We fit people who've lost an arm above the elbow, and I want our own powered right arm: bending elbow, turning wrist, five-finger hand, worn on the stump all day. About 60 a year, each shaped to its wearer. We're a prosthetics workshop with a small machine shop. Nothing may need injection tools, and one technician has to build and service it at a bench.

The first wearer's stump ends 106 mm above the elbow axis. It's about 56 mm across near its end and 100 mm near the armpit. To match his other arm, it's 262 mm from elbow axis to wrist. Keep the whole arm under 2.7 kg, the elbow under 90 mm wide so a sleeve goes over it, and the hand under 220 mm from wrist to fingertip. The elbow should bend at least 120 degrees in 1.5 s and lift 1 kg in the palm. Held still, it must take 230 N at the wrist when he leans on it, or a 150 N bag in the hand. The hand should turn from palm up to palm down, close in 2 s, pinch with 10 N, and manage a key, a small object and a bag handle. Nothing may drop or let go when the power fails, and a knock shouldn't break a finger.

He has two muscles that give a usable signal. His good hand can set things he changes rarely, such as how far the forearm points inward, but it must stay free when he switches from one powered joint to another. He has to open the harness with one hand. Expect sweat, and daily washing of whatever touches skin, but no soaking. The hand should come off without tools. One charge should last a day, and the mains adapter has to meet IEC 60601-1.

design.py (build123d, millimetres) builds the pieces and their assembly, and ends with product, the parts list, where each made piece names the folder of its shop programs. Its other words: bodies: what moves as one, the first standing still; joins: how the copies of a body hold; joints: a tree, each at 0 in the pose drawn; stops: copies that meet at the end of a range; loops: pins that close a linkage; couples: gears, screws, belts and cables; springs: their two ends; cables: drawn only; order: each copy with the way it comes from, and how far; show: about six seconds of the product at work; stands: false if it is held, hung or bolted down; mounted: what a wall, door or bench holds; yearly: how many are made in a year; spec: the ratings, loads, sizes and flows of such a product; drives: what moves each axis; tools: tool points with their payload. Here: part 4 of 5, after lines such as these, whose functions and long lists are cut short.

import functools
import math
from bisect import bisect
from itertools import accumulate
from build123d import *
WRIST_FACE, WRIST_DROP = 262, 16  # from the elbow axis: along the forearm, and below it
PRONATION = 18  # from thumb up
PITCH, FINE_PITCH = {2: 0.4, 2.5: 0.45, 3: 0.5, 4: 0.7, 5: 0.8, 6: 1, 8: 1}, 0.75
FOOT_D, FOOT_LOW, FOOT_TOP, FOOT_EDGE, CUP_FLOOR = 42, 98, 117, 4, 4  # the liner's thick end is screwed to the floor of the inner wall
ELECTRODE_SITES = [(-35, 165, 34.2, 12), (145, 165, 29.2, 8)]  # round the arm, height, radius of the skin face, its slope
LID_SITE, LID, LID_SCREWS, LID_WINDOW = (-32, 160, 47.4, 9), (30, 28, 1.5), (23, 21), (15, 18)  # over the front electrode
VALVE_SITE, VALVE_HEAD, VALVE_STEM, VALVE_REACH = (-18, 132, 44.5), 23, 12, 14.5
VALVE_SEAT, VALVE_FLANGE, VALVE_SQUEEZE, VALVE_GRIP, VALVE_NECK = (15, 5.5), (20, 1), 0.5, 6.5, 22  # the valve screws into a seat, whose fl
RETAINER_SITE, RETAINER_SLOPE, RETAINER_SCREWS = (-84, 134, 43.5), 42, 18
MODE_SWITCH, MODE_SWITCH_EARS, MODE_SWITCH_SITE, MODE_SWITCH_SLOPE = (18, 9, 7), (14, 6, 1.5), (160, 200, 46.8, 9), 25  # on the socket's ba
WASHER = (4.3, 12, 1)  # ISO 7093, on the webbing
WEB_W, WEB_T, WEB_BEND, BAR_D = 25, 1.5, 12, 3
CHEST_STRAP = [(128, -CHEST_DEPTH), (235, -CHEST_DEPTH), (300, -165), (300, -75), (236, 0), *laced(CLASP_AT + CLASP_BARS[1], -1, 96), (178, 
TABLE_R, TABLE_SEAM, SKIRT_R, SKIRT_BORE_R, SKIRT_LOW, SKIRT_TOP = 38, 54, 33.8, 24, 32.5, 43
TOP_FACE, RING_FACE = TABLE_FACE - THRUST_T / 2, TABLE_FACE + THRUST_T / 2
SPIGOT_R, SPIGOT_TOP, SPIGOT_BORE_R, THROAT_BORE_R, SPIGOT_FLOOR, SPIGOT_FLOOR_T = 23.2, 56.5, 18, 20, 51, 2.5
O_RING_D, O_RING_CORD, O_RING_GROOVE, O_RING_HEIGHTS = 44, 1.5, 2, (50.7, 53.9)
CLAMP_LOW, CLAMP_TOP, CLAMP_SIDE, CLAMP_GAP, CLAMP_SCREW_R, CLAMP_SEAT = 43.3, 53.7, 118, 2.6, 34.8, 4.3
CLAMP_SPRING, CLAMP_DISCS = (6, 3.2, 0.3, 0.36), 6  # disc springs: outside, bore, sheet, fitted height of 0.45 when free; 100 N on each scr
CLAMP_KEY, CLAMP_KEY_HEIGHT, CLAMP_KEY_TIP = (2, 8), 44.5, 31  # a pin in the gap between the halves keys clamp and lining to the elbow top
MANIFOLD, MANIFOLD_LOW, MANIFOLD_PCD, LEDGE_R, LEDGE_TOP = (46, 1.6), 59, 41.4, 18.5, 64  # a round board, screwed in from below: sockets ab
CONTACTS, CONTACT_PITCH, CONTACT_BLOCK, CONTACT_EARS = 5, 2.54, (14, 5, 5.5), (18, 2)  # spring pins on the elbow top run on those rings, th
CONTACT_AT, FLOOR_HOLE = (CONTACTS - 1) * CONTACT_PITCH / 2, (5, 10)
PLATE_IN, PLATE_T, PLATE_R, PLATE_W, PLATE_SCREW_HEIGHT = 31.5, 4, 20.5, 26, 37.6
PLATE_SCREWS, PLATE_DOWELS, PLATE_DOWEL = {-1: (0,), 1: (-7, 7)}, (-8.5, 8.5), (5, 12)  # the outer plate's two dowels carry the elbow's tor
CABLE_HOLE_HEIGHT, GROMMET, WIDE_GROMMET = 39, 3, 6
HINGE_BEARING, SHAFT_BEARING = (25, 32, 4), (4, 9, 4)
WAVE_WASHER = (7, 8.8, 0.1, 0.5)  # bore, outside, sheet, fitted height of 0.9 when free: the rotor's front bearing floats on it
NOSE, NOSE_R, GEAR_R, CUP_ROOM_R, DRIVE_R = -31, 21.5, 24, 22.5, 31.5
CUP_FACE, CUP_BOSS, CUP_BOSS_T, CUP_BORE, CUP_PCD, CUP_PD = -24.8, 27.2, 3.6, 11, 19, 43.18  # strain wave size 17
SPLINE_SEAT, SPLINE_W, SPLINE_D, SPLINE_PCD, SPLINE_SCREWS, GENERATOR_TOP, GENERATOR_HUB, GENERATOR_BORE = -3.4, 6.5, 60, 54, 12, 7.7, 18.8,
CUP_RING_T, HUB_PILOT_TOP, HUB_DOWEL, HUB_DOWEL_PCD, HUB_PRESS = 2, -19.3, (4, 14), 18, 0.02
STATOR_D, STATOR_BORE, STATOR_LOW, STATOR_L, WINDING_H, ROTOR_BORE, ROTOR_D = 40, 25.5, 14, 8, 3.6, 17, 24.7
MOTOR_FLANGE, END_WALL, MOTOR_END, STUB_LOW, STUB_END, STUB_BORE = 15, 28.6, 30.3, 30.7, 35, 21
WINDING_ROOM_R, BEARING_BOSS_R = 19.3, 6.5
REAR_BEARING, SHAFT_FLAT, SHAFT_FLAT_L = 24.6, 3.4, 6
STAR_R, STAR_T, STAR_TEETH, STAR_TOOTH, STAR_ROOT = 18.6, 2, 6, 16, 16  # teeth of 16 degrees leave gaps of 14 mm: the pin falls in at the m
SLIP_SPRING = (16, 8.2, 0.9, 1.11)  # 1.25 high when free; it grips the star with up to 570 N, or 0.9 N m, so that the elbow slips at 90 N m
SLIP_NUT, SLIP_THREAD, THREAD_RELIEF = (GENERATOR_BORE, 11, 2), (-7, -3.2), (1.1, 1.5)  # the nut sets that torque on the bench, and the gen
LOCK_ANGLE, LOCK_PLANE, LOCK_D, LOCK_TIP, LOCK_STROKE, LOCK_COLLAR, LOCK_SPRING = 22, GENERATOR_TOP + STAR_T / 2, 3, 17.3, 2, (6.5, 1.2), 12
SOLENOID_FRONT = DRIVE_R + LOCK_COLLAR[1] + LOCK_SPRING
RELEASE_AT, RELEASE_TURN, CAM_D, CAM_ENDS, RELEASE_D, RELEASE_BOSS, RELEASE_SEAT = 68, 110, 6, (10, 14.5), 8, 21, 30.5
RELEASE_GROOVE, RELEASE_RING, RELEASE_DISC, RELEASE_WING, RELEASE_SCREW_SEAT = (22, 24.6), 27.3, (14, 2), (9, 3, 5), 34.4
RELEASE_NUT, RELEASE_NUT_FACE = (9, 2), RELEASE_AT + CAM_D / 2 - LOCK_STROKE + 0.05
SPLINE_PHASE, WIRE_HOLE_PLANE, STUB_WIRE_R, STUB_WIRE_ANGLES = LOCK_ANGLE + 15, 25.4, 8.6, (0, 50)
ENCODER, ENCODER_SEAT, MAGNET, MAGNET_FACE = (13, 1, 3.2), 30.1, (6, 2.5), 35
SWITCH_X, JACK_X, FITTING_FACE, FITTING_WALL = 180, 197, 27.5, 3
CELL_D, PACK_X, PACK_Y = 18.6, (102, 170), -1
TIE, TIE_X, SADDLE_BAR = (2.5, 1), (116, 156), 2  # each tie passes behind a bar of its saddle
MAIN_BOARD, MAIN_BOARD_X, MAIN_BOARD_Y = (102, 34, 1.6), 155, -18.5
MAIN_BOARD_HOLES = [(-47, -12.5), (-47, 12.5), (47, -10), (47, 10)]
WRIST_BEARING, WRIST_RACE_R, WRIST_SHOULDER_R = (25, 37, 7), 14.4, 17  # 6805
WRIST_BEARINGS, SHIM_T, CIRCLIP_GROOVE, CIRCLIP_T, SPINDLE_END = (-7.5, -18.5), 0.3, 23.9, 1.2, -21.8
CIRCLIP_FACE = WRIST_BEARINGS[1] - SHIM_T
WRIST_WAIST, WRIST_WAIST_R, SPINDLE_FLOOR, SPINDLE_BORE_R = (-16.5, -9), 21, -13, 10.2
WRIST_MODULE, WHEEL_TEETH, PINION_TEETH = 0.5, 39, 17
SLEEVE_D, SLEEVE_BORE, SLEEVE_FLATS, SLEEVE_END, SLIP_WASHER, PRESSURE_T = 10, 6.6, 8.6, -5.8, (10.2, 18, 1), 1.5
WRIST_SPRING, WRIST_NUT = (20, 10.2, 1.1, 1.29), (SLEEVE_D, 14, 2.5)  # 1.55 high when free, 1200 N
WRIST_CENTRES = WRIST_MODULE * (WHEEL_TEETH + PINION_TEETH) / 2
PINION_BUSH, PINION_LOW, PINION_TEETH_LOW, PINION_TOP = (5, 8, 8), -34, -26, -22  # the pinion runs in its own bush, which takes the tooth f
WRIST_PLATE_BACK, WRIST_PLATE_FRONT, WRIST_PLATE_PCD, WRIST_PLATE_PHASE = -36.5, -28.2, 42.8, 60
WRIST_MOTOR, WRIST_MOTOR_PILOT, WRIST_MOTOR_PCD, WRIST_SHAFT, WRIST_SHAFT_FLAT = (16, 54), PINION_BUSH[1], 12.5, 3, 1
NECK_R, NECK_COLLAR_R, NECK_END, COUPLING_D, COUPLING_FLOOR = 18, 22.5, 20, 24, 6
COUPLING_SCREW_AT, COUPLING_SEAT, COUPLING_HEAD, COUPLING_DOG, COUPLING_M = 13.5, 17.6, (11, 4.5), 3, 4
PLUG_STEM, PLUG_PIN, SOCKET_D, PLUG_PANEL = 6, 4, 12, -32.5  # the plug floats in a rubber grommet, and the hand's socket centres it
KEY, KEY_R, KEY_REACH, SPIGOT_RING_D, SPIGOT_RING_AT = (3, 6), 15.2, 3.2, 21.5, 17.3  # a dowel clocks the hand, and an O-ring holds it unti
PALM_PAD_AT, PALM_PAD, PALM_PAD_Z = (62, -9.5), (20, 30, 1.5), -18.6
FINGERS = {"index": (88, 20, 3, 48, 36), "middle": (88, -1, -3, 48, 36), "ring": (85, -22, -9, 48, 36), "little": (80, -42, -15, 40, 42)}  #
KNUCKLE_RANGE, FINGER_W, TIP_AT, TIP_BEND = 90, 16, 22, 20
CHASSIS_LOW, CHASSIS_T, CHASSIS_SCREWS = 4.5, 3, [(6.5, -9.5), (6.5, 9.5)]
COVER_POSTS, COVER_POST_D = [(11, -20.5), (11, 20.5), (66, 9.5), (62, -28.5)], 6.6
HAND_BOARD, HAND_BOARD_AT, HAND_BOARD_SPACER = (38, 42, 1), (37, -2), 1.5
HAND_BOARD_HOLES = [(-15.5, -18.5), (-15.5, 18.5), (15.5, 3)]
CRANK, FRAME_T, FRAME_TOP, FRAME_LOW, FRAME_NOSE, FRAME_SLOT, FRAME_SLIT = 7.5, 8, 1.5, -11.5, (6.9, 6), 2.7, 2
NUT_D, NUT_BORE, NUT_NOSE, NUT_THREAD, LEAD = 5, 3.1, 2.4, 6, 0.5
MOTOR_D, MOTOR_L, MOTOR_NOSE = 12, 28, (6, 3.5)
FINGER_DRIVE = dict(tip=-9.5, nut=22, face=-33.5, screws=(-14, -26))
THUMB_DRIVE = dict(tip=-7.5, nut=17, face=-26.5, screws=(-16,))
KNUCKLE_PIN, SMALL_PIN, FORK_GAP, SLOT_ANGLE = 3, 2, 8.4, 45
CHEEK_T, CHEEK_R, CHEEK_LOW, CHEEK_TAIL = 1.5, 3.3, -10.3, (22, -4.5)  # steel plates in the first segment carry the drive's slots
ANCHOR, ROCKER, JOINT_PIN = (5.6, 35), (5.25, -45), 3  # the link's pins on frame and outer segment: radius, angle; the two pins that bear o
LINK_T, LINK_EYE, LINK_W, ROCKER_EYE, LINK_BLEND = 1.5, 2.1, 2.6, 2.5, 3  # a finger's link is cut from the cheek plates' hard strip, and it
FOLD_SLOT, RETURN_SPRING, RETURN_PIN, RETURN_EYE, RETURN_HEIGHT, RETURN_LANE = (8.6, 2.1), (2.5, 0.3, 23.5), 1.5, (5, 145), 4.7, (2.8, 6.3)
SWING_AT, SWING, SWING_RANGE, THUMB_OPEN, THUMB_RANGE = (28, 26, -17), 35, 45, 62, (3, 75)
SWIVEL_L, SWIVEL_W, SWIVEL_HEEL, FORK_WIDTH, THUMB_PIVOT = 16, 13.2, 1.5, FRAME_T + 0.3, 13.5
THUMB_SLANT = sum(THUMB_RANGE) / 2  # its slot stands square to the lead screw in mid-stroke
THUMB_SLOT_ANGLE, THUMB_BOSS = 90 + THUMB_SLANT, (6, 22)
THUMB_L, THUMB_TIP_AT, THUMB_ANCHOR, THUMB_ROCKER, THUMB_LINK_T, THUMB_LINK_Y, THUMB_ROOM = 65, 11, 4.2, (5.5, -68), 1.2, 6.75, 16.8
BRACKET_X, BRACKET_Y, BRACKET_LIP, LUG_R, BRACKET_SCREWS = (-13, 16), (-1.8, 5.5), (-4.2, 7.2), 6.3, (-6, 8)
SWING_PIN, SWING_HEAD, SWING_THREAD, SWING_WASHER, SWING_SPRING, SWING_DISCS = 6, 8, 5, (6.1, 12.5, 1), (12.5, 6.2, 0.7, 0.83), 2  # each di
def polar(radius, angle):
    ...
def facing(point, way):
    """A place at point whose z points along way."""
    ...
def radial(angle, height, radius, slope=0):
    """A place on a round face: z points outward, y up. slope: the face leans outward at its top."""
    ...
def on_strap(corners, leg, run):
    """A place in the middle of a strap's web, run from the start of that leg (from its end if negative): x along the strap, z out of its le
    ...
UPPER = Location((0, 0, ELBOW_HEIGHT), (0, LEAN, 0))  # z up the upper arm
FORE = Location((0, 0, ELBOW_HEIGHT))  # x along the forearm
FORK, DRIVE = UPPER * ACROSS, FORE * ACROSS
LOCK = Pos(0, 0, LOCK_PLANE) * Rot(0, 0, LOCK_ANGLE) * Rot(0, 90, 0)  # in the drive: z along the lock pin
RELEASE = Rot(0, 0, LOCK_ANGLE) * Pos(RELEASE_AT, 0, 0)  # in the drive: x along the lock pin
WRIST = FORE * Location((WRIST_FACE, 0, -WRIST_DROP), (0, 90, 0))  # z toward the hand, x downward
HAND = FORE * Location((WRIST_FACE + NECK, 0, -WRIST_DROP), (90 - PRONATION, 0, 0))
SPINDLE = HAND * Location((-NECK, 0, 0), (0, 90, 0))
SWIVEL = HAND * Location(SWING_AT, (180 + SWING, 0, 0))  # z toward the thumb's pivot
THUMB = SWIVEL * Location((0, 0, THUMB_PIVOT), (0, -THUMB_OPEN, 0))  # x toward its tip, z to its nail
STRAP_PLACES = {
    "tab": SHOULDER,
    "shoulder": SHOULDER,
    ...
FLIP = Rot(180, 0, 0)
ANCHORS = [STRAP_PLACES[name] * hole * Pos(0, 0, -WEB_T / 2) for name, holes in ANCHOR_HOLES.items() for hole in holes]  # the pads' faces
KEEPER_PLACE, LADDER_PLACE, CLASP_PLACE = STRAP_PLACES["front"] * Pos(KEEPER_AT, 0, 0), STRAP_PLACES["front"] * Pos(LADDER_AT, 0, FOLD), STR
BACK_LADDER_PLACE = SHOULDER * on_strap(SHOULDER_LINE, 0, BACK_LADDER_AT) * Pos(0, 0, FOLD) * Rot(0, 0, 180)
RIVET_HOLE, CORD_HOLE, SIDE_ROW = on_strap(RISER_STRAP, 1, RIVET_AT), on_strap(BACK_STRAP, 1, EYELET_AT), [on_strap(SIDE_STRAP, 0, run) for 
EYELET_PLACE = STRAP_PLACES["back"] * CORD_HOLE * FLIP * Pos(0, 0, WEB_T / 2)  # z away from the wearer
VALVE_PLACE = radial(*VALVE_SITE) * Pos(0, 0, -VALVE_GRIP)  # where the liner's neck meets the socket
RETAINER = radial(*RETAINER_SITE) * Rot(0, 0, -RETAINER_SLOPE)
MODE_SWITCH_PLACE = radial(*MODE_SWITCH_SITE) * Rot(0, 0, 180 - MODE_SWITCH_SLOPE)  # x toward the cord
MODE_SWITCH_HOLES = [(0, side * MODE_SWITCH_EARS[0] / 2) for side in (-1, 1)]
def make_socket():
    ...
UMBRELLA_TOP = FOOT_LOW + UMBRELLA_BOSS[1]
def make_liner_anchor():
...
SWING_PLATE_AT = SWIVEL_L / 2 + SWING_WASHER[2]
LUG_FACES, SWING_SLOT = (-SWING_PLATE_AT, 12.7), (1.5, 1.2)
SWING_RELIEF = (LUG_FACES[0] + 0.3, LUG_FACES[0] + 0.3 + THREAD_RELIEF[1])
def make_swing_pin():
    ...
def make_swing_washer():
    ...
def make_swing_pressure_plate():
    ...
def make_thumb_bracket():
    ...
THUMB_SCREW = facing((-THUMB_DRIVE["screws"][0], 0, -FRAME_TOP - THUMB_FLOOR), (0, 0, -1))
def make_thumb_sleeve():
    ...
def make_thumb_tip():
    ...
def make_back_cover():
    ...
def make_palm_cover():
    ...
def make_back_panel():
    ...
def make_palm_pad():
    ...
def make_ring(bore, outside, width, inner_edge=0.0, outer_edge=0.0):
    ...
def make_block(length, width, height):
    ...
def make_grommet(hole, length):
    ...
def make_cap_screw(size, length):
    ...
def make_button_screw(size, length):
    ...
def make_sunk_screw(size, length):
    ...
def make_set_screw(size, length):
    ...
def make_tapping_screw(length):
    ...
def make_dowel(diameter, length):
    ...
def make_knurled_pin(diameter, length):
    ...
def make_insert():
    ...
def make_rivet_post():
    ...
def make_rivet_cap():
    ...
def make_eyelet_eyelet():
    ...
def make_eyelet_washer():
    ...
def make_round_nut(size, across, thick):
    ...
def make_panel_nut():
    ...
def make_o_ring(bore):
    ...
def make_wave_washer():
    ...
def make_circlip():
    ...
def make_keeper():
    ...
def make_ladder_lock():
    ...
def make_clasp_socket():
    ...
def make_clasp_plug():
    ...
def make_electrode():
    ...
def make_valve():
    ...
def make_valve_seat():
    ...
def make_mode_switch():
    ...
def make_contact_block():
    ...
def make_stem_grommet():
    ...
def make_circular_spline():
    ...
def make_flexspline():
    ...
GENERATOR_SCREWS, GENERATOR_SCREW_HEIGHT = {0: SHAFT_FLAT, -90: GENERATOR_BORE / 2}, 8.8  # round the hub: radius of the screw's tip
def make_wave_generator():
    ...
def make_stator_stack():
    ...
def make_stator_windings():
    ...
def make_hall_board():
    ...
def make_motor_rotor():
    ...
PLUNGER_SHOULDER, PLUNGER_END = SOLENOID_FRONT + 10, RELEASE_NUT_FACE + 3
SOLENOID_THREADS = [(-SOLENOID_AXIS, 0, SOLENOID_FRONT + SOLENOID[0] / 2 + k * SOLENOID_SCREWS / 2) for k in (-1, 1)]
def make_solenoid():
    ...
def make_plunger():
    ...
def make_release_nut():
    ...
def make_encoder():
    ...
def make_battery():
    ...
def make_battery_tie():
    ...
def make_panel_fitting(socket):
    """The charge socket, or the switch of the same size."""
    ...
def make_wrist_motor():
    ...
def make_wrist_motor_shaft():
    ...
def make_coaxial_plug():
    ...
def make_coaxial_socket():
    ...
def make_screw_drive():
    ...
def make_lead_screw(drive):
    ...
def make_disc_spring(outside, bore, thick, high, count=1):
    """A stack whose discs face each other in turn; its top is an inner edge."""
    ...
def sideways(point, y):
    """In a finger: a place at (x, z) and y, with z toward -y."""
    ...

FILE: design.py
def link_place(anchor, rocker, y):
    """A link between two places in a finger's frame."""
    run = (rocker.position - anchor.position)
    return sideways((anchor.position.X, anchor.position.Z), y) * Rot(0, 0, math.degrees(math.atan2(run.Z, run.X)))


def nut_place(slant):
    """Where the cross pin stands when its slot leans so far from square to the lead screw."""
    return CRANK * math.tan(math.radians(slant))


def drive_places(frame, drive, slant):
    """Motor, nut and cross pin of a digit's frame."""
    pin = (nut_place(slant), -CRANK)
    return dict(frame=frame, motor=frame * Location((drive["face"], 0, -CRANK), (0, 90, 0)), nut=frame * Location((pin[0], 0, pin[1]), (0, 90, 0)), pin=frame * Pos(pin[0], 0, pin[1]))


def finger_places(finger):
    length, bend = FINGERS[finger][3:]
    frame, first = HAND * KNUCKLES[finger], Rot(0, bend, 0)
    second = first * Location((length, 0, 0), (0, middle_bend(finger), 0))
    hook, eye = (first * Pos(x, 0, z) for x, z in return_pins(finger))
    spring = facing(hook.position, eye.position - hook.position) * Pos(0, 0, RETURN_PIN / 2)
    anchor, rocker = sideways(polar(*ANCHOR), 0) * Rot(-90, 0, 0), second * sideways(polar(*ROCKER), 0) * Rot(-90, 0, 0)
    local = dict(first=first, second=second, grip=second * tip_place(TIP_AT), anchor=anchor, rocker=rocker, link=link_place(anchor, rocker, LINK_T / 2), hook=hook, eye=eye, spring=spring)
    return drive_places(frame, FINGER_DRIVE, SLOT_ANGLE - bend) | {name: frame * place for name, place in local.items()}


def thumb_places():
    second = Location((THUMB_JOINT[0], 0, THUMB_JOINT[1]), (0, THUMB_TIP_BEND, 0))
    anchor, rocker = sideways(polar(THUMB_ANCHOR, THUMB_SLOT_ANGLE - THUMB_OPEN), 0) * Rot(-90, 0, 0), second * sideways(polar(*THUMB_ROCKER), 0) * Rot(-90, 0, 0)
    local = dict(second=second, grip=second * tip_place(THUMB_TIP_AT), anchor=anchor, rocker=rocker, link=link_place(anchor, rocker, THUMB_LINK_Y + THUMB_LINK_T))
    return drive_places(THUMB * Rot(0, 180, 0), THUMB_DRIVE, THUMB_SLANT - THUMB_OPEN) | {name: THUMB * place for name, place in local.items()}


DIGITS = {finger: finger_places(finger) for finger in FINGERS} | {"thumb": thumb_places()}
FOUR, THUMBS = [DIGITS[finger] for finger in FINGERS], DIGITS["thumb"]
BRACKET = HAND * Pos(SWING_AT)
SWING_AXIS = BRACKET * WEB * END_VIEW.location  # z along the swing pin, y toward the web
CLAMP_HALVES = [UPPER * Rot(0, 0, CLAMP_SIDE + turn) for turn in (0, 180)]
WRIST_MOTOR_PLACE = WRIST * Pos(WRIST_CENTRES, 0, WRIST_PLATE_BACK)
PINION_TURN = (PRONATION - 90) * WHEEL_TEETH / PINION_TEETH
MAIN_BOARD_FRAME, HAND_BOARD_PLACE = FORE * MAIN_BOARD_PLACE, HAND * Pos(*HAND_BOARD_AT, CHASSIS_TOP + HAND_BOARD_SPACER)


if __name__ == "__main__":
    hinge_inner, hinge_outer = make_ring(HINGE_BEARING[0], 2 * INNER_RING_R, HINGE_BEARING[2], 0.2), make_ring(2 * INNER_RING_R + 0.2, *HINGE_BEARING[1:], 0, 0.2)
    shaft_inner, shaft_outer = make_ring(SHAFT_BEARING[0], 5.6, SHAFT_BEARING[2], 0.15), make_ring(5.7, *SHAFT_BEARING[1:], 0, 0.3)
    wrist_inner, wrist_outer = make_ring(WRIST_BEARING[0], 2 * WRIST_RACE_R, WRIST_BEARING[2], 0.3), make_ring(2 * WRIST_RACE_R + 0.2, *WRIST_BEARING[1:], 0, 0.3)
    hinge_seats, wrist_seats = [DRIVE * Pos(0, 0, z) for z in (NOSE, STUB_LOW)], [WRIST * Pos(0, 0, z) for z in WRIST_BEARINGS]
    shaft_seats = [DRIVE * Pos(0, 0, z) for z in (FRONT_BEARING, REAR_BEARING)]
    tapping, long_tapping, sunk_3, sunk_4 = make_tapping_screw(6.5), make_tapping_screw(9.5), make_sunk_screw(3, 10), make_sunk_screw(4, 12)
    cap_2x5, cap_2x12, cap_2x8, cap_3x8, cap_3x10, cap_3x12, cap_3x20 = (make_cap_screw(*size) for size in ((2, 5), (2, 12), (2, 8), (3, 8), (3, 10), (3, 12), (3, 20)))
    button_2, button_3x6, button_3x8, button_4x8, button_4x10, button_4x12 = (make_button_screw(*size) for size in ((2.5, 8), (3, 6), (3, 8), (4, 8), (4, 10), (4, 12)))
    hub_dowel, plate_dowel, knuckle_pin, cross_pin, short_pin = (make_dowel(*size) for size in (HUB_DOWEL, PLATE_DOWEL, (KNUCKLE_PIN, FINGER_W), (SMALL_PIN, 12), (SMALL_PIN, FRAME_T)))
    middle_pin, rocker_pin, hook_pin, eye_pin = (make_knurled_pin(diameter, length) for diameter in (JOINT_PIN, RETURN_PIN) for length in (14, FRAME_T))
    cheek_plate, clamp_half, clamp_spring, ladder_lock = make_cheek_plate(), make_clamp_band(), make_disc_spring(*CLAMP_SPRING, CLAMP_DISCS), make_ladder_lock()
    return_spring, slip_washer, swing_washer = make_return_spring(), make_slip_washer(), make_swing_washer()
    anchor_washer, battery_tie, barrel_screw = make_ring(*WASHER), make_battery_tie(), make_sunk_screw(3, 6)
    insert, electrode, o_ring, panel_nut, generator_screw = make_insert(), make_electrode(), make_o_ring(O_RING_D), make_panel_nut(), make_set_screw(3, 5)
    coupling_screw, spacer, screw_drive, lead_screw = make_coupling_screw(), make_ring(2.2, 4, HAND_BOARD_SPACER), make_screw_drive(), make_lead_screw(FINGER_DRIVE)
    finger_frame, finger_nut, long_link, first, second, grip = make_finger_frame(), make_finger_nut(), make_finger_link(), make_first_segment(), make_second_segment(), make_finger_grip()
    stator, stub_grommet = DRIVE * Pos(0, 0, STATOR_LOW) * Rot(0, 0, LOCK_ANGLE - 120), make_grommet(GROMMET, 2)

    assembly = Compound(children=[
        UPPER * make_socket(),  # Socket-1
        UPPER * make_liner(),  # Liner-1
        UPPER * make_liner_anchor(),  # Liner anchor-1
        UPPER * Pos(0, 0, FOOT_LOW - CUP_FLOOR) * FLIP * anchor_washer,  # Liner washer-1
        UPPER * Pos(0, 0, FOOT_LOW - CUP_FLOOR - WASHER[2]) * FLIP * button_4x10,  # Liner screw-1
        *[UPPER * radial(*site) * electrode for site in ELECTRODE_SITES],  # Electrode
        UPPER * radial(*VALVE_SITE) * make_valve(),  # Valve-1
        UPPER * VALVE_PLACE * make_valve_seat(),  # Valve seat-1
        UPPER * radial(*LID_SITE) * make_electrode_lid(),  # Electrode lid-1
        *[UPPER * radial(*LID_SITE) * place * Pos(0, 0, LID[2]) * tapping for place in GridLocations(*LID_SCREWS, 2, 2)],  # Lid screw
        UPPER * RETAINER * make_retainer(),  # Cord retainer-1
        *[UPPER * RETAINER * Pos(side * RETAINER_SCREWS / 2, 0, RETAINER_PLATE[2]) * tapping for side in (-1, 1)],  # Retainer screw
        UPPER * MODE_SWITCH_PLACE * make_mode_switch(),  # Mode switch-1
        *[UPPER * MODE_SWITCH_PLACE * Pos(*p, MODE_SWITCH_EARS[2]) * tapping for p in MODE_SWITCH_HOLES],  # Mode switch screw
        STRAP_PLACES["tab"] * make_shoulder_tab(),  # Shoulder tab-1
        STRAP_PLACES["shoulder"] * make_shoulder_strap(),  # Shoulder strap-1
        STRAP_PLACES["side"] * make_side_strap(),  # Side strap-1
        STRAP_PLACES["front"] * make_front_strap(),  # Front strap-1
        STRAP_PLACES["front"] * make_front_tab(),  # Front tab-1
        STRAP_PLACES["riser"] * make_riser_strap(),  # Riser strap-1
        STRAP_PLACES["chest"] * make_chest_tab(),  # Chest tab-1
        STRAP_PLACES["chest"] * make_chest_strap(),  # Chest strap-1
        STRAP_PLACES["far"] * make_far_strap(),  # Far strap-1
        STRAP_PLACES["back"] * make_back_strap(),  # Back strap-1
        STRAP_PLACES["chest"] * on_strap(CHEST_STRAP, 2, 45) * Pos(0, 0, WEB_T / 2) * make_armpit_pad(),  # Armpit pad-1
        KEEPER_PLACE * make_keeper(),  # Keeper-1
        *[place * ladder_lock for place in (LADDER_PLACE, BACK_LADDER_PLACE)],  # Ladder lock
        EYELET_PLACE * make_eyelet_eyelet(),  # Eyelet-1
        EYELET_PLACE * make_eyelet_washer(),  # Eyelet washer-1
        CLASP_PLACE * make_clasp_socket(),  # Clasp socket-1
        CLASP_PLACE * make_clasp_plug(),  # Clasp plug-1
        STRAP_PLACES["riser"] * RIVET_HOLE * Pos(0, 0, -WEB_T / 2) * make_rivet_post(),  # Rivet post-1
        STRAP_PLACES["riser"] * RIVET_HOLE * Pos(0, 0, WEB_T / 2) * make_rivet_cap(),  # Rivet cap-1
        *[anchor * insert for anchor in ANCHORS],  # Anchor insert
        *[anchor * Pos(0, 0, WEB_T) * anchor_washer for anchor in ANCHORS],  # Anchor washer
        *[anchor * Pos(0, 0, WEB_T + WASHER[2]) * button_4x8 for anchor in ANCHORS],  # Anchor screw
        UPPER * make_lamination_ring(),  # Lamination ring-1
        UPPER * Pos(0, 0, MANIFOLD_LOW) * make_manifold(),  # Manifold-1
        *[UPPER * Pos(*p, MANIFOLD_LOW) * FLIP * cap_2x5 for p in MANIFOLD_HOLES],  # Manifold screw

        UPPER * make_elbow_top(),  # Elbow top-1
        UPPER * Pos(CONTACT_AT, 0, SPIGOT_FLOOR) * make_contact_block(),  # Contact block-1
        *[UPPER * Pos(*p, SPIGOT_FLOOR + CONTACT_EARS[1]) * cap_2x5 for p in CONTACT_HOLES],  # Contact screw
        UPPER * Pos(*FLOOR_HOLE, SPIGOT_FLOOR - SPIGOT_FLOOR_T) * make_grommet(GROMMET, SPIGOT_FLOOR_T),  # Floor grommet-1
        UPPER * Pos(0, 0, TOP_FACE) * make_thrust_washer(),  # Thrust washer-1
        UPPER * CLAMP_KEY_PLACE * FLIP * make_dowel(*CLAMP_KEY),  # Clamp key-1
        *[UPPER * Pos(0, 0, height) * o_ring for height in O_RING_HEIGHTS],  # O-ring
        UPPER * radial(90, CABLE_HOLE_HEIGHT, SKIRT_BORE_R) * make_grommet(GROMMET, 7),  # Top grommet-1
        FORK * Pos(0, -LEAD_PLUG_HEIGHT, PLATE_IN + PLATE_T - PLUG_POCKET_DEPTH) * make_block(*LEAD_PLUG),  # Signal connector-1
        CLAMP_HALVES[0] * make_friction_band(),  # Friction band-1
        *[place * clamp_half for place in CLAMP_HALVES],  # Clamp band
        *[place * CLAMP_SCREW * clamp_spring for place in CLAMP_HALVES],  # Clamp spring
        *[place * CLAMP_SCREW * Pos(0, 0, CLAMP_DISCS * CLAMP_SPRING[3]) * cap_3x12 for place in CLAMP_HALVES],  # Clamp screw
        FORK * make_outer_plate(),  # Outer plate-1
        FORK * make_inner_plate(),  # Inner plate-1
        *[UPPER * place * sunk_4 for side in (-1, 1) for place in PLATE_SCREW_PLACES[side]],  # Plate screw
        *[UPPER * place * FLIP * plate_dowel for place in PLATE_DOWEL_PLACES],  # Plate dowel
        UPPER * make_outer_cover(),  # Outer cover-1
        UPPER * make_inner_cover(),  # Inner cover-1
        *[UPPER * place * sunk_3 for side in (-1, 1) for place in COVER_SCREW_PLACES[side]],  # Cover screw
        FORK * Pos(0, 0, MAGNET_FACE) * make_dowel(*MAGNET),  # Encoder magnet-1
        FORK * make_hub(),  # Hub-1
        *[FORK * Pos(*p, -PLATE_IN - PLATE_T) * FLIP * sunk_3 for p in HUB_SCREWS],  # Hub screw
        *[FORK * Pos(*p, CUP_FACE + CUP_BOSS_T - HUB_DOWEL[1]) * hub_dowel for p in HUB_DOWELS],  # Hub dowel
        FORK * Pos(0, 0, FRONT_BEARING - WAVE_WASHER[3]) * make_wave_washer(),  # Wave washer-1
        FORK * Pos(0, 0, SPLINE_SEAT) * make_flexspline(),  # Flexspline-1
        FORK * Pos(0, 0, CUP_FACE + CUP_BOSS_T) * make_cup_ring(),  # Cup ring-1
        *[FORK * Pos(*p, CUP_FACE + CUP_BOSS_T + CUP_RING_T) * cap_3x10 for p in CUP_SCREWS],  # Cup screw

        *[seat * hinge_inner for seat in hinge_seats],  # Main bearing inner ring
        *[seat * hinge_outer for seat in hinge_seats],  # Main bearing outer ring
        *[seat * shaft_inner for seat in shaft_seats],  # Rotor bearing inner ring
        *[seat * shaft_outer for seat in shaft_seats],  # Rotor bearing outer ring
        DRIVE * make_rotor_shaft(),  # Rotor shaft-1
        DRIVE * Pos(0, 0, ROTOR_LOW) * make_motor_rotor(),  # Motor rotor-1
        DRIVE * Pos(0, 0, GENERATOR_TOP) * make_star_wheel(),  # Star wheel-1
        DRIVE * Pos(0, 0, GENERATOR_TOP + STAR_T) * make_disc_spring(*SLIP_SPRING),  # Slip spring-1
        DRIVE * Pos(0, 0, SPLINE_SEAT) * make_wave_generator(),  # Wave generator-1
        *[DRIVE * radial(angle, SPLINE_SEAT + GENERATOR_SCREW_HEIGHT, tip + 5) * generator_screw for angle, tip in GENERATOR_SCREWS.items()],  # Generator screw
        DRIVE * Pos(0, 0, SPLINE_SEAT) * FLIP * make_round_nut(*SLIP_NUT),  # Slip nut-1
        DRIVE * make_gear_housing(),  # Gear housing-1
        DRIVE * Pos(0, 0, SPLINE_SEAT) * make_circular_spline(),  # Circular spline-1
        DRIVE * make_motor_housing(),  # Motor housing-1

        *[DRIVE * Pos(*p, STUB_LOW - 2) * stub_grommet for p in STUB_WIRE_HOLES],  # Stub grommet
        DRIVE * radial(LOCK_ANGLE, WIRE_HOLE_PLANE, WINDING_ROOM_R) * make_grommet(WIDE_GROMMET, 2.5),  # Motor grommet-1
        stator * make_stator_stack(),  # Stator stack-1
        stator * make_stator_windings(),  # Stator windings-1
        stator * make_hall_board(),  # Hall board-1
        DRIVE * Pos(0, 0, ENCODER_SEAT) * make_encoder(),  # Elbow encoder-1
        DRIVE * Pos(0, 0, BALL_SEATS[-1]) * make_outer_strut(),  # Outer strut-1
        DRIVE * Pos(0, 0, MOTOR_FLANGE) * make_inner_strut(),  # Inner strut-1
        *[DRIVE * Pos(*p, BALL_SEATS[-1]) * FLIP * cap_3x20 for p in SPLINE_HOLES],  # Spline screw
        *[DRIVE * Pos(*p, BALL_SEATS[1]) * cap_3x8 for p in STRUT_SCREW_HOLES],  # Strut screw
        DRIVE * make_cross_block(),  # Cross block-1
        *[DRIVE * facing((*p, BALL_SEATS[side]), (0, 0, side)) * button_4x10 for side in (-1, 1) for p in BLOCK_HOLES[side]],  # Block screw
        DRIVE * LOCK * make_lock_pin(),  # Lock pin-1
        DRIVE * LOCK * Pos(0, 0, SOLENOID_FRONT - LOCK_SPRING) * make_lock_spring(),  # Lock spring-1
        DRIVE * LOCK * make_solenoid(),  # Solenoid-1
        DRIVE * LOCK * make_plunger(),  # Solenoid plunger-1
        DRIVE * LOCK * sideways((0, PLUNGER_PIN_AT), PLUNGER_PIN[1] / 2) * make_dowel(*PLUNGER_PIN),  # Plunger pin-1
        DRIVE * LOCK * Pos(0, 0, RELEASE_NUT_FACE) * make_release_nut(),  # Release nut-1
        *[DRIVE * Pos(*p, BALL_SEATS[1]) * cap_2x5 for p in SOLENOID_HOLES],  # Solenoid screw
        DRIVE * make_outer_ball(),  # Outer ball shell-1
        DRIVE * make_inner_ball(),  # Inner ball shell-1
        *[DRIVE * place * button_3x6 for place in BALL_SCREW_PLACES.values()],  # Ball shell screw

        FORE * make_forearm_shell(),  # Forearm shell-1
        *[FORE * place * button_4x12 for place in FLOOR_SCREW_PLACES],  # Floor screw
        DRIVE * RELEASE * make_release_knob(),  # Release knob-1
        DRIVE * RELEASE * Pos(0, 0, RELEASE_RING) * make_o_ring(CAM_D),  # Release O-ring-1
        FORE * RELEASE_SCREW * tapping,  # Release screw-1
        MAIN_BOARD_FRAME * make_main_board(),  # Main board-1
        *[MAIN_BOARD_FRAME * Pos(*p, MAIN_BOARD[2]) * tapping for p in MAIN_BOARD_HOLES],  # Main board screw
        FORE * make_hatch(),  # Hatch-1
        *[FORE * place * tapping for place in HATCH_SCREW_PLACES],  # Hatch screw
        FORE * Pos(PACK_X[0], PACK_Y, -WRIST_DROP) * make_battery(),  # Battery-1
        *[FORE * Pos(x, PACK_Y, -WRIST_DROP) * battery_tie for x in TIE_X],  # Battery tie
        FORE * FITTING_PLACES[0] * make_panel_fitting(socket=False),  # Switch-1
        FORE * FITTING_PLACES[1] * make_panel_fitting(socket=True),  # Charge socket-1
        *[FORE * place * Pos(0, 0, -FITTING_WALL) * Rot(180, 0, 30) * panel_nut for place in FITTING_PLACES],  # Panel nut

        WRIST * make_wrist_housing(),  # Wrist housing-1
        *[WRIST * place * barrel_screw for place in BARREL_SCREW_PLACES],  # Barrel screw
        *[seat * wrist_inner for seat in wrist_seats],  # Wrist bearing inner ring
        *[seat * wrist_outer for seat in wrist_seats],  # Wrist bearing outer ring
        WRIST * make_wrist_plate(),  # Wrist plate-1
        *[WRIST * Pos(*p, WRIST_PLATE_BACK) * FLIP * cap_2x8 for p in WRIST_PLATE_HOLES],  # Wrist plate screw
        WRIST_MOTOR_PLACE * make_wrist_motor(),  # Wrist motor-1
        WRIST_MOTOR_PLACE * Rot(0, 0, PINION_TURN) * make_wrist_motor_shaft(),  # Wrist motor shaft-1
        *[WRIST * Pos(*p, WRIST_PLATE_FRONT) * cap_2x12 for p in WRIST_MOTOR_HOLES],  # Wrist motor screw
        WRIST * Location((WRIST_CENTRES, 0, 0), (0, 0, PINION_TURN)) * make_wrist_pinion(),  # Wrist pinion-1
        WRIST * Pos(WRIST_CENTRES, 0, PINION_LOW - 0.2) * make_ring(*PINION_BUSH, 0.2, 0.3),  # Pinion bush-1
        WRIST * Pos(0, 0, PLUG_PANEL) * make_stem_grommet(),  # Plug grommet-1
        WRIST * make_coaxial_plug(),  # Coaxial plug-1
        SPINDLE * make_wrist_spindle(),  # Wrist spindle-1
        SPINDLE * Pos(0, 0, CIRCLIP_FACE) * make_ring(WRIST_BEARING[0] + 0.1, 2 * WRIST_RACE_R, SHIM_T),  # Shim ring-1
        SPINDLE * Pos(0, 0, CIRCLIP_FACE - CIRCLIP_T) * make_circlip(),  # Circlip-1
        SPINDLE * make_wrist_wheel(),  # Wrist wheel-1
        *[SPINDLE * Pos(0, 0, z) * slip_washer for z in (PINION_TOP, SPINDLE_FLOOR)],  # Slip washer
        SPINDLE * Pos(0, 0, PRESSURE_LOW) * make_wrist_pressure_plate(),  # Wrist pressure plate-1
        SPINDLE * Pos(0, 0, PRESSURE_LOW + PRESSURE_T) * make_disc_spring(*WRIST_SPRING),  # Wrist slip spring-1
        SPINDLE * Pos(0, 0, PRESSURE_LOW + PRESSURE_T + WRIST_SPRING[3]) * make_round_nut(*WRIST_NUT),  # Wrist slip nut-1
        *[SPINDLE * place * coupling_screw for place in COUPLING_PLACES],  # Coupling screw

        SPINDLE * make_hand_spigot(),  # Hand spigot-1
        SPINDLE * Pos(KEY_AT) * Pos(0, 0, -KEY_REACH) * make_dowel(*KEY),  # Key pin-1
        SPINDLE * Pos(0, 0, SPIGOT_RING_AT) * make_o_ring(SPIGOT_RING_D),  # Spigot O-ring-1
        SPINDLE * make_coaxial_socket(),  # Coaxial socket-1
        HAND * Pos(0, 0, CHASSIS_LOW) * make_chassis(),  # Chassis-1
        *[HAND * Pos(*p, CHASSIS_TOP) * button_4x10 for p in CHASSIS_SCREWS],  # Chassis screw
        HAND_BOARD_PLACE * make_hand_board(),  # Hand board-1
        *[HAND * Pos(*p, CHASSIS_TOP) * spacer for p in BOARD_POSTS],  # Board spacer
        *[HAND_BOARD_PLACE * Pos(*p, HAND_BOARD[2]) * cap_2x5 for p in HAND_BOARD_HOLES],  # Hand board screw
        HAND * make_back_cover(),  # Back cover-1
        HAND * make_back_panel(),  # Back panel-1
        HAND * make_palm_cover(),  # Palm cover-1
        HAND * Pos(*PALM_PAD_AT, PALM_PAD_Z - PALM_PAD[2]) * make_palm_pad(),  # Palm pad-1
        *[HAND * Pos(*p, POST_SEAT) * FLIP * long_tapping for p in COVER_POSTS],  # Palm screw
        *[finger["frame"] * finger_frame for finger in FOUR],  # Finger frame
        *[HAND * Pos(*p, CHASSIS_TOP) * button_2 for p in FRAME_SCREWS],  # Frame screw
        *[digit["motor"] * screw_drive for digit in DIGITS.values()],  # Screw drive
        *[finger["motor"] * lead_screw for finger in FOUR],  # Lead screw
        *[finger["nut"] * finger_nut for finger in FOUR],  # Finger nut
        *[digit["pin"] * sideways((0, 0), 6) * cross_pin for digit in FOUR],  # Cross pin
        *[finger["first"] * first for finger in FOUR[:3]],  # First segment
        FOUR[3]["first"] * make_little_segment(),  # Little segment-1
        *[finger["first"] * sideways((0, 0), y) * cheek_plate for finger in FOUR for y in (-FORK_GAP / 2, FORK_GAP / 2 + CHEEK_T)],  # Cheek plate
        *[finger["frame"] * sideways((0, 0), FINGER_W / 2) * knuckle_pin for finger in FOUR],  # Knuckle pin
        *[finger["link"] * long_link for finger in FOUR[:3]],  # Finger link
        FOUR[3]["link"] * make_little_link(),  # Little link-1
        *[finger["anchor"] * sideways((0, 0), FRAME_T / 2) * short_pin for finger in FOUR],  # Anchor pin
        *[finger["second"] * second for finger in FOUR],  # Second segment
        *[finger["second"] * sideways((0, 0), 7) * middle_pin for finger in FOUR],  # Middle pin
        *[finger["rocker"] * sideways((0, 0), FRAME_T / 2) * rocker_pin for finger in FOUR],  # Rocker pin
        *[finger["spring"] * return_spring for finger in FOUR],  # Return spring
        *[finger["hook"] * sideways((0, 0), 7) * hook_pin for finger in FOUR],  # Return anchor pin
        *[finger["eye"] * sideways((0, 0), FRAME_T / 2) * eye_pin for finger in FOUR],  # Return pin
        *[finger["grip"] * grip for finger in FOUR],  # Finger grip

        BRACKET * make_thumb_bracket(),  # Thumb bracket-1
        *[HAND * Pos(*p, CHASSIS_TOP) * button_3x8 for p in BRACKET_HOLES],  # Bracket screw
        SWING_AXIS * make_swing_pin(),  # Swing pin-1
        *[SWING_AXIS * Pos(0, 0, z) * swing_washer for z in (LUG_FACES[0], SWIVEL_L / 2)],  # Swing washer
        SWING_AXIS * Pos(0, 0, SWING_PLATE_AT) * make_swing_pressure_plate(),  # Swing pressure plate-1
        SWING_AXIS * Pos(0, 0, SWING_PLATE_AT + PRESSURE_T) * make_disc_spring(*SWING_SPRING, SWING_DISCS),  # Swing spring-1
        SWIVEL * make_swivel(),  # Thumb swivel-1
        THUMBS["anchor"] * sideways((0, 0), THUMB_LINK_Y + THUMB_LINK_T + 0.2) * make_dowel(SMALL_PIN, 4),  # Thumb anchor pin-1
        THUMBS["frame"] * make_thumb_frame(),  # Thumb frame-1
        THUMB * sideways((0, 0), 6) * make_dowel(KNUCKLE_PIN, 12),  # Thumb pivot pin-1
        THUMBS["motor"] * make_lead_screw(THUMB_DRIVE),  # Thumb lead screw-1
        THUMBS["nut"] * make_thumb_nut(),  # Thumb nut-1
        THUMBS["pin"] * sideways((0, 0), 6) * cross_pin,  # Thumb cross pin-1
        THUMB * make_thumb_sleeve(),  # Thumb sleeve-1
        THUMB * THUMB_SCREW * button_2,  # Thumb screw-1
        THUMBS["link"] * make_thumb_link(),  # Thumb link-1
        THUMBS["second"] * make_thumb_tip(),  # Thumb tip-1
        THUMBS["second"] * sideways((0, 0), THUMB_BOSS[1] / 2) * make_knurled_pin(SMALL_PIN, THUMB_BOSS[1]),  # Thumb tip pin-1
        THUMBS["rocker"] * sideways((0, 0), THUMB_LINK_Y + THUMB_LINK_T + 0.2) * make_knurled_pin(SMALL_PIN, 16),  # Thumb rocker pin-1
        THUMBS["grip"] * make_thumb_grip(),  # Thumb grip-1
    ])


# ================================================================ the product
def spot(frame, *point):
    return list((frame * Pos(*point)).position)


def way(frame, *direction):
    return list(((frame * Pos(*direction)).position - frame.position).normalized())


def copies(name, count, first=1):
    return [f"{name}-{k}" for k in range(first, first + count)]


def ones(*names):
    return [f"{name}-1" for name in names]


def made(material, finish, *names, **more):
    return {name: {"folder": name.lower().replace(" ", "_"), "material": material, "finish": finish, **more} for name in names}


def standard(designation, *names, finish="blackened steel"):
    return {name: {"bought": designation, "finish": finish} for name in names}


def unit(designation, material, finish, grams, *threads):
    return {"bought": designation, "material": material, "finish": finish, "grams": grams, **({"threads": list(threads)} if threads else {})}


def hardened(diameter, length, *names):
    return {name: unit(f"hardened dowel pin {diameter} m6 x {length}, steel, ISO 8734", "hardened steel", "steel", round(0.00616 * diameter ** 2 * length, 2)) for name in names}


def knurled(diameter, length, *names):
    return {name: unit(f"pin {diameter} x {length} with a straight knurl at one end, hardened steel", "hardened steel", "steel", round(0.00616 * diameter ** 2 * length, 2)) for name in names}


def round_nut(size, across, thick, grams):
    return unit(f"slotted round panel nut M{size}x{FINE_PITCH}, {across} wide, {thick} thick, brass", "brass", "brass", grams, thread(False, size, (0, 0, 0), (0, 0, thick), FINE_PITCH))


def thread(male, size, start, end, pitch=None):
    return {"male": male, "d": size, "pitch": pitch or PITCH[size], "from": list(start), "to": list(end)}


def threaded(material, finish, name, *threads):
    return made(material, finish, name, threads=list(threads))


def hinge(name, on, moves, frame, axis, limits=None, **more):
    return {"name": name, "type": "hinge", "on": on, "moves": moves, "at": spot(frame, 0, 0, 0), "axis": way(frame, *axis), **({"range": list(limits)} if limits else {}), **more}


def slide(name, on, moves, frame, axis, limits, **more):
    return hinge(name, on, moves, frame, axis, limits, **more) | {"type": "slide"}


def put(names, frame=None, direction=(0, 0, 1), travel=30, **more):
    names = [names] if isinstance(names, str) else names
    return {"put": names, **({"from": way(frame, *direction), "travel": travel} if frame else {}), **more}


def group(name, *steps):
    return {"group": name, "steps": list(steps)}


def cable(d, finish, *runs):
    """Each run is a body, a frame, and points in that frame with the cable's direction at each."""
    return {"d": d, "finish": finish, "through": [[on, spot(frame, *p[:3]), way(frame, *p[3:])] for on, frame, *points in runs for p in points]}


X, Y, Z, BACK, LEFT, UNDER = (1, 0, 0), (0, 1, 0), (0, 0, 1), (-1, 0, 0), (0, -1, 0), (0, 0, -1)
SATIN, ANODISED, STRONG, ALLOY = "#2f2f34 plastic", "#2a2a2e anodised", "aluminium 7075-T6", "aluminium 6061-T6"
REDUCER = "strain wave reducer, cup component set 17, 100 to 1, 24 N m rated, 108 N m momentary, boss reamed for three 4 mm dowels"
MOTOR = "frameless torque motor 40 x 8, bore 17, 0.1 N m, Hall sensors, 12 V winding"
MAIN_BEARING, EYELET_NAME = "sealed thin ball bearing 6705-2RS, 25 x 32 x 4", "brass eyelet 4 mm, rim 7.5, with washer, set on 1.5 mm webbing"
SOLENOID_NAME = "pull solenoid 6 V, 3 W, frame 20 x 12 x 11, stroke 4, 1.2 N at 2 mm, forked plunger with M2 tail, without spring"
GEAR_MOTOR = "planetary gear motor 16 mm with no-back roller clutch, 12 V, 60 rpm, 0.4 N m, holds 2 N m without current, encoder"
SCREW_DRIVE = "coreless gear motor 12 mm with lead screw M3 x 0.5 and thrust bearing, 12 V, 3 W, 1000 rpm, 210 N, 800 N static, encoder"
CLASP_NAME, RIVET_NAME = "side-release buckle for 25 mm webbing, with round strap bars, acetal, black", "two-part cap rivet 4 x 9, nickel-plated brass"
STRAPS = ["Shoulder tab", "Shoulder strap", "Side strap", "Front strap", "Riser strap", "Front tab", "Chest tab", "Chest strap", "Far strap", "Back strap"]

PIECES = {
    **made("PA12", "#353230 gloss paint", "Socket"),
    **made("silicone", "white silicone", "Liner"),
    **threaded(ALLOY, "aluminium", "Liner anchor", thread(False, 4, (0, 0, FOOT_LOW), (0, 0, UMBRELLA_TOP))),
    **made("fabric", "#27272c fabric", *STRAPS),
    **made("foam", "#27272c foam", "Armpit pad"),
    **made("stainless steel 303", "stainless steel", "Cord retainer"),
    **made(ALLOY, ANODISED, "Lamination ring", "Cross block", "Wrist plate"),
    **made("aluminium 5052-H32", "#55534f anodised", "Electrode lid"),
    **made(ALLOY, "aluminium", "Wrist housing"),
    **made("acetal (POM)", "black plastic", "Friction band", flexible=True),
    **made("acetal (POM)", "black plastic", "Thrust washer"),
    **made("phenolic laminate", "brown plastic", "Swing washer"),
    **made(STRONG, ANODISED, "Elbow top", "Clamp band", "Outer plate", "Inner plate", "Gear housing", "Motor housing", "Outer strut", "Inner strut", "Hand spigot", "Chassis", "Finger frame", "Thumb frame", "Thumb swivel"),
    **threaded(STRONG, ANODISED, "Thumb bracket", thread(False, SWING_THREAD, (BRACKET_X[0], 0, 0), (LUG_FACES[0], 0, 0))),
    **threaded("stainless steel 303", "stainless steel", "Swing pin", thread(True, SWING_THREAD, (0, 0, BRACKET_X[0]), (0, 0, SWING_RELIEF[0]))),
    **threaded(STRONG, ANODISED, "Wrist spindle", *(thread(False, COUPLING_M, spot(place, 0, 0, 0), spot(place, 0, 0, COUPLING_D / 2 - COUPLING_SEAT)) for place in COUPLING_PLACES)),
    **threaded("stainless steel 303", "stainless steel", "Coupling screw", thread(True, COUPLING_M, (0, 0, -COUPLING_THREAD), (0, 0, -COUPLING_RELIEF))),
    **made("alloy steel 42CrMo4", "blackened steel", "Hub", "Lock pin", "Wrist pinion"),
    **threaded("alloy steel 42CrMo4", "blackened steel", "Rotor shaft", thread(True, GENERATOR_BORE, *((0, 0, z) for z in SLIP_THREAD), FINE_PITCH)),
    **threaded("alloy steel 42CrMo4", "blackened steel", "Wrist wheel", thread(True, SLEEVE_D, (0, 0, SLEEVE_END), (0, 0, SLEEVE_RELIEF[1]), FINE_PITCH)),
    **made("stainless steel 304", "stainless steel", "Cup ring", "Lock spring", "Return spring"),
    **made("spring steel", "blackened steel", "Star wheel"),
    **made("stainless spring steel 301", "stainless steel", "Cheek plate", "Wrist pressure plate", "Swing pressure plate", "Finger link", "Little link"),
    **made("stainless steel 420", "stainless steel", "Thumb link"),
    **made("phosphor bronze", "bronze", "Finger nut", "Thumb nut", "Slip washer"),
    **made("PA12", SATIN, "Outer cover", "Inner cover", "Outer ball shell", "Inner ball shell", "Forearm shell", "Hatch", "Release knob", "Back cover", "Back panel", "Palm cover"),
    **made("PA12", "#252528 plastic", "First segment", "Little segment", "Second segment", "Thumb sleeve", "Thumb tip"),
    **made("rubber", "black rubber", "Finger grip", "Thumb grip", "Palm pad"),
    **made("FR4", "green", "Main board", "Hand board", "Manifold"),
    **standard("TAPPING 2.2x6.5", "Retainer screw", "Lid screw", "Mode switch screw", "Release screw", "Main board screw", "Hatch screw"),
    **standard("TAPPING 2.2x9.5", "Palm screw"),
    **standard("ISO7380 M4x8", "Anchor screw", finish="stainless steel"),
    **standard("ISO7380 M4x10", "Block screw", "Chassis screw"),
    **standard("ISO7380 M4x10", "Liner screw", finish="stainless steel"),
    **standard("ISO7380 M4x12", "Floor screw"),
    **standard("ISO7380 M3x6", "Ball shell screw"),
    **standard("ISO7380 M3x8", "Bracket screw"),
    **standard("ISO7380 M2.5x8", "Frame screw", "Thumb screw"),
    **standard("ISO10642 M4x12", "Plate screw"),
    **standard("ISO10642 M3x10", "Cover screw", "Hub screw"),
    **standard("ISO10642 M3x6", "Barrel screw"),
    **standard("ISO4762 M3x20", "Spline screw"),
    **standard("ISO4762 M3x12", "Clamp screw", finish="stainless steel"),
    **standard("ISO4762 M3x10", "Cup screw"),
    **standard("ISO4762 M3x8", "Strut screw"),
    **standard("ISO4762 M2x12", "Wrist motor screw"),
    **standard("ISO4762 M2x8", "Wrist plate screw"),
    **standard("ISO4762 M2x5", "Solenoid screw", "Hand board screw", "Manifold screw", "Contact screw"),
    **standard("ISO4026 M3x5", "Generator screw"),
    **standard("INSERT M4x6", "Anchor insert", finish="brass"),
    **hardened(*HUB_DOWEL, "Hub dowel"), **hardened(*PLATE_DOWEL, "Plate dowel"), **hardened(*KEY, "Key pin"), **hardened(KNUCKLE_PIN, FINGER_W, "Knuckle pin"), **hardened(KNUCKLE_PIN, 12, "Thumb pivot pin"),
    **hardened(SMALL_PIN, 12, "Cross pin", "Thumb cross pin"), **hardened(SMALL_PIN, FRAME_T, "Anchor pin"), **hardened(*CLAMP_KEY, "Clamp key"), **hardened(*PLUNGER_PIN, "Plunger pin"),
    **knurled(JOINT_PIN, 14, "Middle pin"), **knurled(JOINT_PIN, FRAME_T, "Rocker pin"), **knurled(RETURN_PIN, 14, "Return anchor pin"), **knurled(RETURN_PIN, FRAME_T, "Return pin"),
    **knurled(SMALL_PIN, THUMB_BOSS[1], "Thumb tip pin"), **knurled(SMALL_PIN, 16, "Thumb rocker pin"),
    **standard("ISO2338 2x4", "Thumb anchor pin"),
    **standard("BEARING 684", "Rotor bearing inner ring", "Rotor bearing outer ring", finish="steel"),
    **standard("BEARING 6805", "Wrist bearing inner ring", "Wrist bearing outer ring", finish="steel"),
    **{name: {"bought": f"ORING {bore}x{O_RING_CORD}", "finish": "black rubber"} for name, bore in (("O-ring", O_RING_D), ("Spigot O-ring", SPIGOT_RING_D), ("Release O-ring", CAM_D))},
    **standard("MAGNET 6x2.5", "Encoder magnet", finish="nickel"),  # magnetised across its diameter
    **standard("JACK 5.5x2.1", "Charge socket", finish="nickel"),
    "Electrode": unit("myoelectric skin electrode with amplifier and a screened lead of 350 mm with plug, 27 x 18 x 5, 5 V, output 0 to 3.3 V", "potted, titanium contacts", "grey plastic", 3),
    "Valve": unit("push-button suction valve for sockets, M12x1", "acetal", "#45454a plastic", 6, thread(True, VALVE_STEM, (0, 0, -2), (0, 0, -VALVE_REACH), 1)),
    "Valve seat": unit("flanged seat ring for a socket valve, M12x1, 15 x 6.5, flange 20", "acetal", "#45454a plastic", 0.8, thread(False, VALVE_STEM, (0, 0, 0), (0, 0, -VALVE_SEAT[1] - VALVE_FLANGE[1]), 1)),
    "Mode switch": unit("sealed momentary cord pull switch with return spring, stop and two ears, 18 x 9 x 7, 5 N, 24 V, 0.1 A, lead with plug", "ABS, steel", "black plastic", 3),
    "Contact block": unit("flanged spring-pin connector with rolling ball tips, 5 ways at 2.54, 8.7 high when free, 0.6 N a pin at 8, 1 A, screened lead", "nylon, gold-plated pins", "black plastic", 1),
    "Signal connector": unit("in-line micro connector, 6 ways, keyed, mated pair, 9.5 x 7 x 3", "nylon, gold contacts", "white plastic", 0.3),
    "Keeper": unit("strap keeper 25 mm, stainless steel", "stainless steel", "stainless steel", 5),
    "Ladder lock": unit("ladder lock 25 mm, stainless steel", "stainless steel", "stainless steel", 8),
    "Clasp socket": unit(CLASP_NAME, "acetal", "black plastic", 3.2),
    "Clasp plug": unit(CLASP_NAME, "acetal", "black plastic", 2.8),
    "Rivet post": unit(RIVET_NAME, "brass", "nickel", 0.6),
    "Rivet cap": unit(RIVET_NAME, "brass", "nickel", 0.4),
    **{name: unit("large or penny washer ISO7093 M4, 12 x 1, stainless steel", "stainless steel", "stainless steel", 0.77) for name in ("Anchor washer", "Liner washer")},
    "Eyelet": unit(EYELET_NAME, "brass", "nickel", 0.16),
    "Eyelet washer": unit(EYELET_NAME, "brass", "nickel", 0.05),
    "Main bearing inner ring": unit(MAIN_BEARING, "bearing steel", "steel", 2.5),
    "Main bearing outer ring": unit(MAIN_BEARING, "bearing steel", "steel", 4.5),
    "Circular spline": unit(REDUCER, "cast iron", "grey steel", 75),
    "Flexspline": unit(REDUCER, "alloy steel", "bright steel", 30),
    "Wave generator": unit(REDUCER, "bearing steel", "bright steel", 45, *(thread(False, 3, *((*polar(d / 2, angle), GENERATOR_SCREW_HEIGHT) for d in (GENERATOR_BORE, GENERATOR_HUB))) for angle in GENERATOR_SCREWS)),
    "Stator stack": unit(MOTOR, "laminated silicon steel", "steel", 29.5),
    "Stator windings": unit(MOTOR, "copper, potted", "copper", 30),
    "Hall board": unit(MOTOR, "glass-epoxy board", "green", 1.5),
    "Motor rotor": unit(MOTOR, "steel ring with neodymium magnets", "nickel", 22.4),
    "Elbow encoder": unit("absolute magnetic angle encoder module, 13 mm, 12 bit, 3.3 V", "glass-epoxy board", "green", 0.6),
    "Solenoid": unit(SOLENOID_NAME, "steel, copper", "zinc steel", 11, *(thread(False, 2, p, (p[0] + 3.5, *p[1:])) for p in SOLENOID_THREADS)),
    "Solenoid plunger": unit(SOLENOID_NAME, "steel", "nickel", 1.9, thread(True, 2, (0, 0, PLUNGER_END - 4), (0, 0, PLUNGER_END))),
    "Release nut": unit("flat knurled nut DIN 467 M2, 9 x 2.5, aluminium", "aluminium", "aluminium", 0.35, thread(False, 2, (0, 0, 0), (0, 0, RELEASE_NUT[1] + 0.5))),
    "Slip spring": unit("disc spring DIN 2093 A, 16 x 8.2 x 0.9, 1.25 high when free, up to 570 N as fitted", "spring steel", "blackened spring steel", 1),
    "Wrist slip spring": unit("disc spring DIN 2093 A, 20 x 10.2 x 1.1, 1.55 high when free, 1200 N as fitted", "spring steel", "blackened spring steel", 2),
    "Swing spring": unit("two disc springs DIN 2093 A, 12.5 x 6.2 x 0.7, in series, 2 high when free, 520 N as fitted", "stainless spring steel", "stainless steel", 1),
    "Clamp spring": unit("six disc springs 6 x 3.2 x 0.3, in series, 2.7 high when free, 100 N as fitted", "stainless spring steel", "stainless steel", 0.3),
    "Slip nut": round_nut(*SLIP_NUT, 0.7),
    "Wrist slip nut": round_nut(*WRIST_NUT, 1.5),
    "Wave washer": unit("wave washer for a 9 mm bearing, 8.8 x 7 x 0.1, 0.9 high when free, 5 N", "spring steel", "blackened spring steel", 0.02),
    "Pinion bush": unit("sintered bronze bush 5 x 8 x 8, oil filled", "sintered bronze", "bronze", 1.7),
    "Battery": unit("lithium-ion pack 3S 18650, 10.8 V, 3000 mAh, 10 A, with protection board, keyed XT30 plug and 10k thermistor on its own plug", "cells in shrink sleeve", "blue plastic", 150),
    "Battery tie": unit("cable tie 2.5 x 160, nylon, 80 N", "nylon", "black plastic", 0.45) | {"flexible": True},
    "Switch": unit("latching panel push switch 8 mm, 24 V, 1 A", "brass, plastic", "black plastic", 3, thread(True, 8, (0, 0, 0), (0, 0, -8))),
    "Panel nut": unit("thin panel nut M8x1, hexagon 13, 4 thick, brass", "brass", "nickel", 3.2, thread(False, 8, (0, 0, 0), (0, 0, 4))),
    "Wrist motor": unit(GEAR_MOTOR, "steel", "steel", 51, *(thread(False, 2, (0, side * WRIST_MOTOR_PCD / 2, 0), (0, side * WRIST_MOTOR_PCD / 2, -4.5)) for side in (-1, 1))),
    "Wrist motor shaft": unit(GEAR_MOTOR, "hardened steel", "steel", 1),
    "Shim ring": unit("shim ring 25 x 29 x 0.3, steel", "steel", "steel", 0.4),
    "Circlip": unit("shaft circlip DIN 471 25 x 1.2, groove 23.9 x 1.3", "spring steel", "blackened spring steel", 1.8) | {"flexible": True},

    "Coaxial plug": unit("coaxial wrist plug, 4 rings, 4 A, barbed neck 5, turns endlessly in its socket", "cast epoxy, gold rings", "gold", 4),
    "Coaxial socket": unit("coaxial wrist socket, 4 wipers, 4 A", "cast epoxy, gold wipers", "black plastic", 3),
    **{name: unit(f"sleeve grommet for a {hole} mm hole, {length} long, nylon", "nylon", "white plastic", grams)
       for name, hole, length, grams in (("Top grommet", GROMMET, 7, 0.03), ("Floor grommet", GROMMET, SPIGOT_FLOOR_T, 0.01), ("Stub grommet", GROMMET, 2, 0.01), ("Motor grommet", WIDE_GROMMET, 2.5, 0.02))},
    "Plug grommet": unit("rubber grommet for an 8 mm hole, 8 x 5, 1.5 mm panel", "rubber", "black rubber", 0.45),
    "Board spacer": unit("round spacer M2 x 1.5, bore 2.2, outside 4, nylon", "nylon", "white plastic", 0.02),
    "Screw drive": unit(SCREW_DRIVE, "steel", "steel", 17, thread(True, MOTOR_NOSE[0], (0, 0, 0), (0, 0, MOTOR_NOSE[1]), LEAD)),
    **{name: unit(SCREW_DRIVE, "stainless steel", "steel", 1.3, thread(True, 3, (0, 0, MOTOR_NOSE[1]), (0, 0, drive["tip"] - drive["face"]))) for name, drive in (("Lead screw", FINGER_DRIVE), ("Thumb lead screw", THUMB_DRIVE))},
}

BODIES = {
    "socket": ones("Socket"),
    "fork": ones("Elbow top", "Contact block", "Thrust washer", "Clamp key", "Friction band", "Outer plate", "Inner plate", "Outer cover", "Inner cover", "Encoder magnet", "Hub", "Flexspline", "Cup ring", "Top grommet", "Floor grommet", "Signal connector", "Wave washer")
    + copies("Contact screw", 2) + copies("Clamp band", 2) + copies("Clamp spring", 2) + copies("Clamp screw", 2) + copies("O-ring", 2) + copies("Plate screw", 3) + copies("Plate dowel", 2) + copies("Cover screw", 4) + copies("Hub screw", 3) + copies("Hub dowel", 3) + copies("Cup screw", 6)
    + ["Main bearing inner ring-1", "Main bearing outer ring-2", "Rotor bearing outer ring-1"],
    "forearm": ones("Gear housing", "Circular spline", "Motor housing", "Stator stack", "Stator windings", "Hall board", "Elbow encoder", "Outer strut", "Inner strut", "Cross block", "Solenoid", "Lock spring",
                    "Outer ball shell", "Inner ball shell", "Forearm shell", "Main board", "Hatch", "Battery", "Switch", "Charge socket", "Wrist housing", "Wrist plate", "Wrist motor", "Coaxial plug", "Motor grommet",
                    "Pinion bush", "Plug grommet", "Release screw")
    + copies("Stub grommet", 2) + copies("Spline screw", SPLINE_SCREWS) + copies("Strut screw", 4) + copies("Block screw", 5) + copies("Solenoid screw", 2) + copies("Ball shell screw", 2) + copies("Floor screw", 3)
    + copies("Main board screw", 4) + copies("Hatch screw", 2) + copies("Panel nut", 2) + copies("Wrist plate screw", 3) + copies("Wrist motor screw", 2) + copies("Barrel screw", 3) + copies("Battery tie", 2)
    + ["Main bearing outer ring-1", "Main bearing inner ring-2", *copies("Wrist bearing outer ring", 2), "Rotor bearing outer ring-2"],
    "rotor": ones("Rotor shaft", "Motor rotor", "Slip spring", "Wave generator", "Slip nut") + copies("Generator screw", 2) + copies("Rotor bearing inner ring", 2),
    "star": ones("Star wheel"),
    "lock": ones("Lock pin", "Solenoid plunger", "Plunger pin", "Release nut"),
    "release": ones("Release knob", "Release O-ring"),
    "pinion": ones("Wrist motor shaft", "Wrist pinion"),
    "wheel": ones("Wrist wheel", "Wrist pressure plate", "Wrist slip spring", "Wrist slip nut"),
    "hand": ones("Wrist spindle", "Shim ring", "Circlip", "Hand spigot", "Coaxial socket", "Chassis", "Hand board", "Back cover", "Back panel", "Palm cover", "Palm pad", "Thumb bracket", "Swing pin", "Swing pressure plate")
    + ones("Key pin", "Spigot O-ring", "Swing spring") + copies("Wrist bearing inner ring", 2) + copies("Slip washer", 2) + copies("Swing washer", 2) + copies("Coupling screw", 2) + copies("Chassis screw", 2) + copies("Board spacer", 3) + copies("Hand board screw", 3) + copies("Palm screw", 4)
    + copies("Finger frame", 4) + copies("Frame screw", 8) + copies("Screw drive", 4) + copies("Knuckle pin", 4) + copies("Anchor pin", 4) + copies("Bracket screw", 2),
    "swivel": ones("Thumb swivel", "Thumb anchor pin"),
    "thumb": ones("Thumb frame", "Thumb pivot pin", "Thumb sleeve", "Thumb screw", "Thumb tip pin") + ["Screw drive-5"],
    "thumb screw": ones("Thumb lead screw"),
    "thumb nut": ones("Thumb nut", "Thumb cross pin"),
    "thumb link": ones("Thumb link"),
    "thumb tip": ones("Thumb tip", "Thumb rocker pin", "Thumb grip"),
}
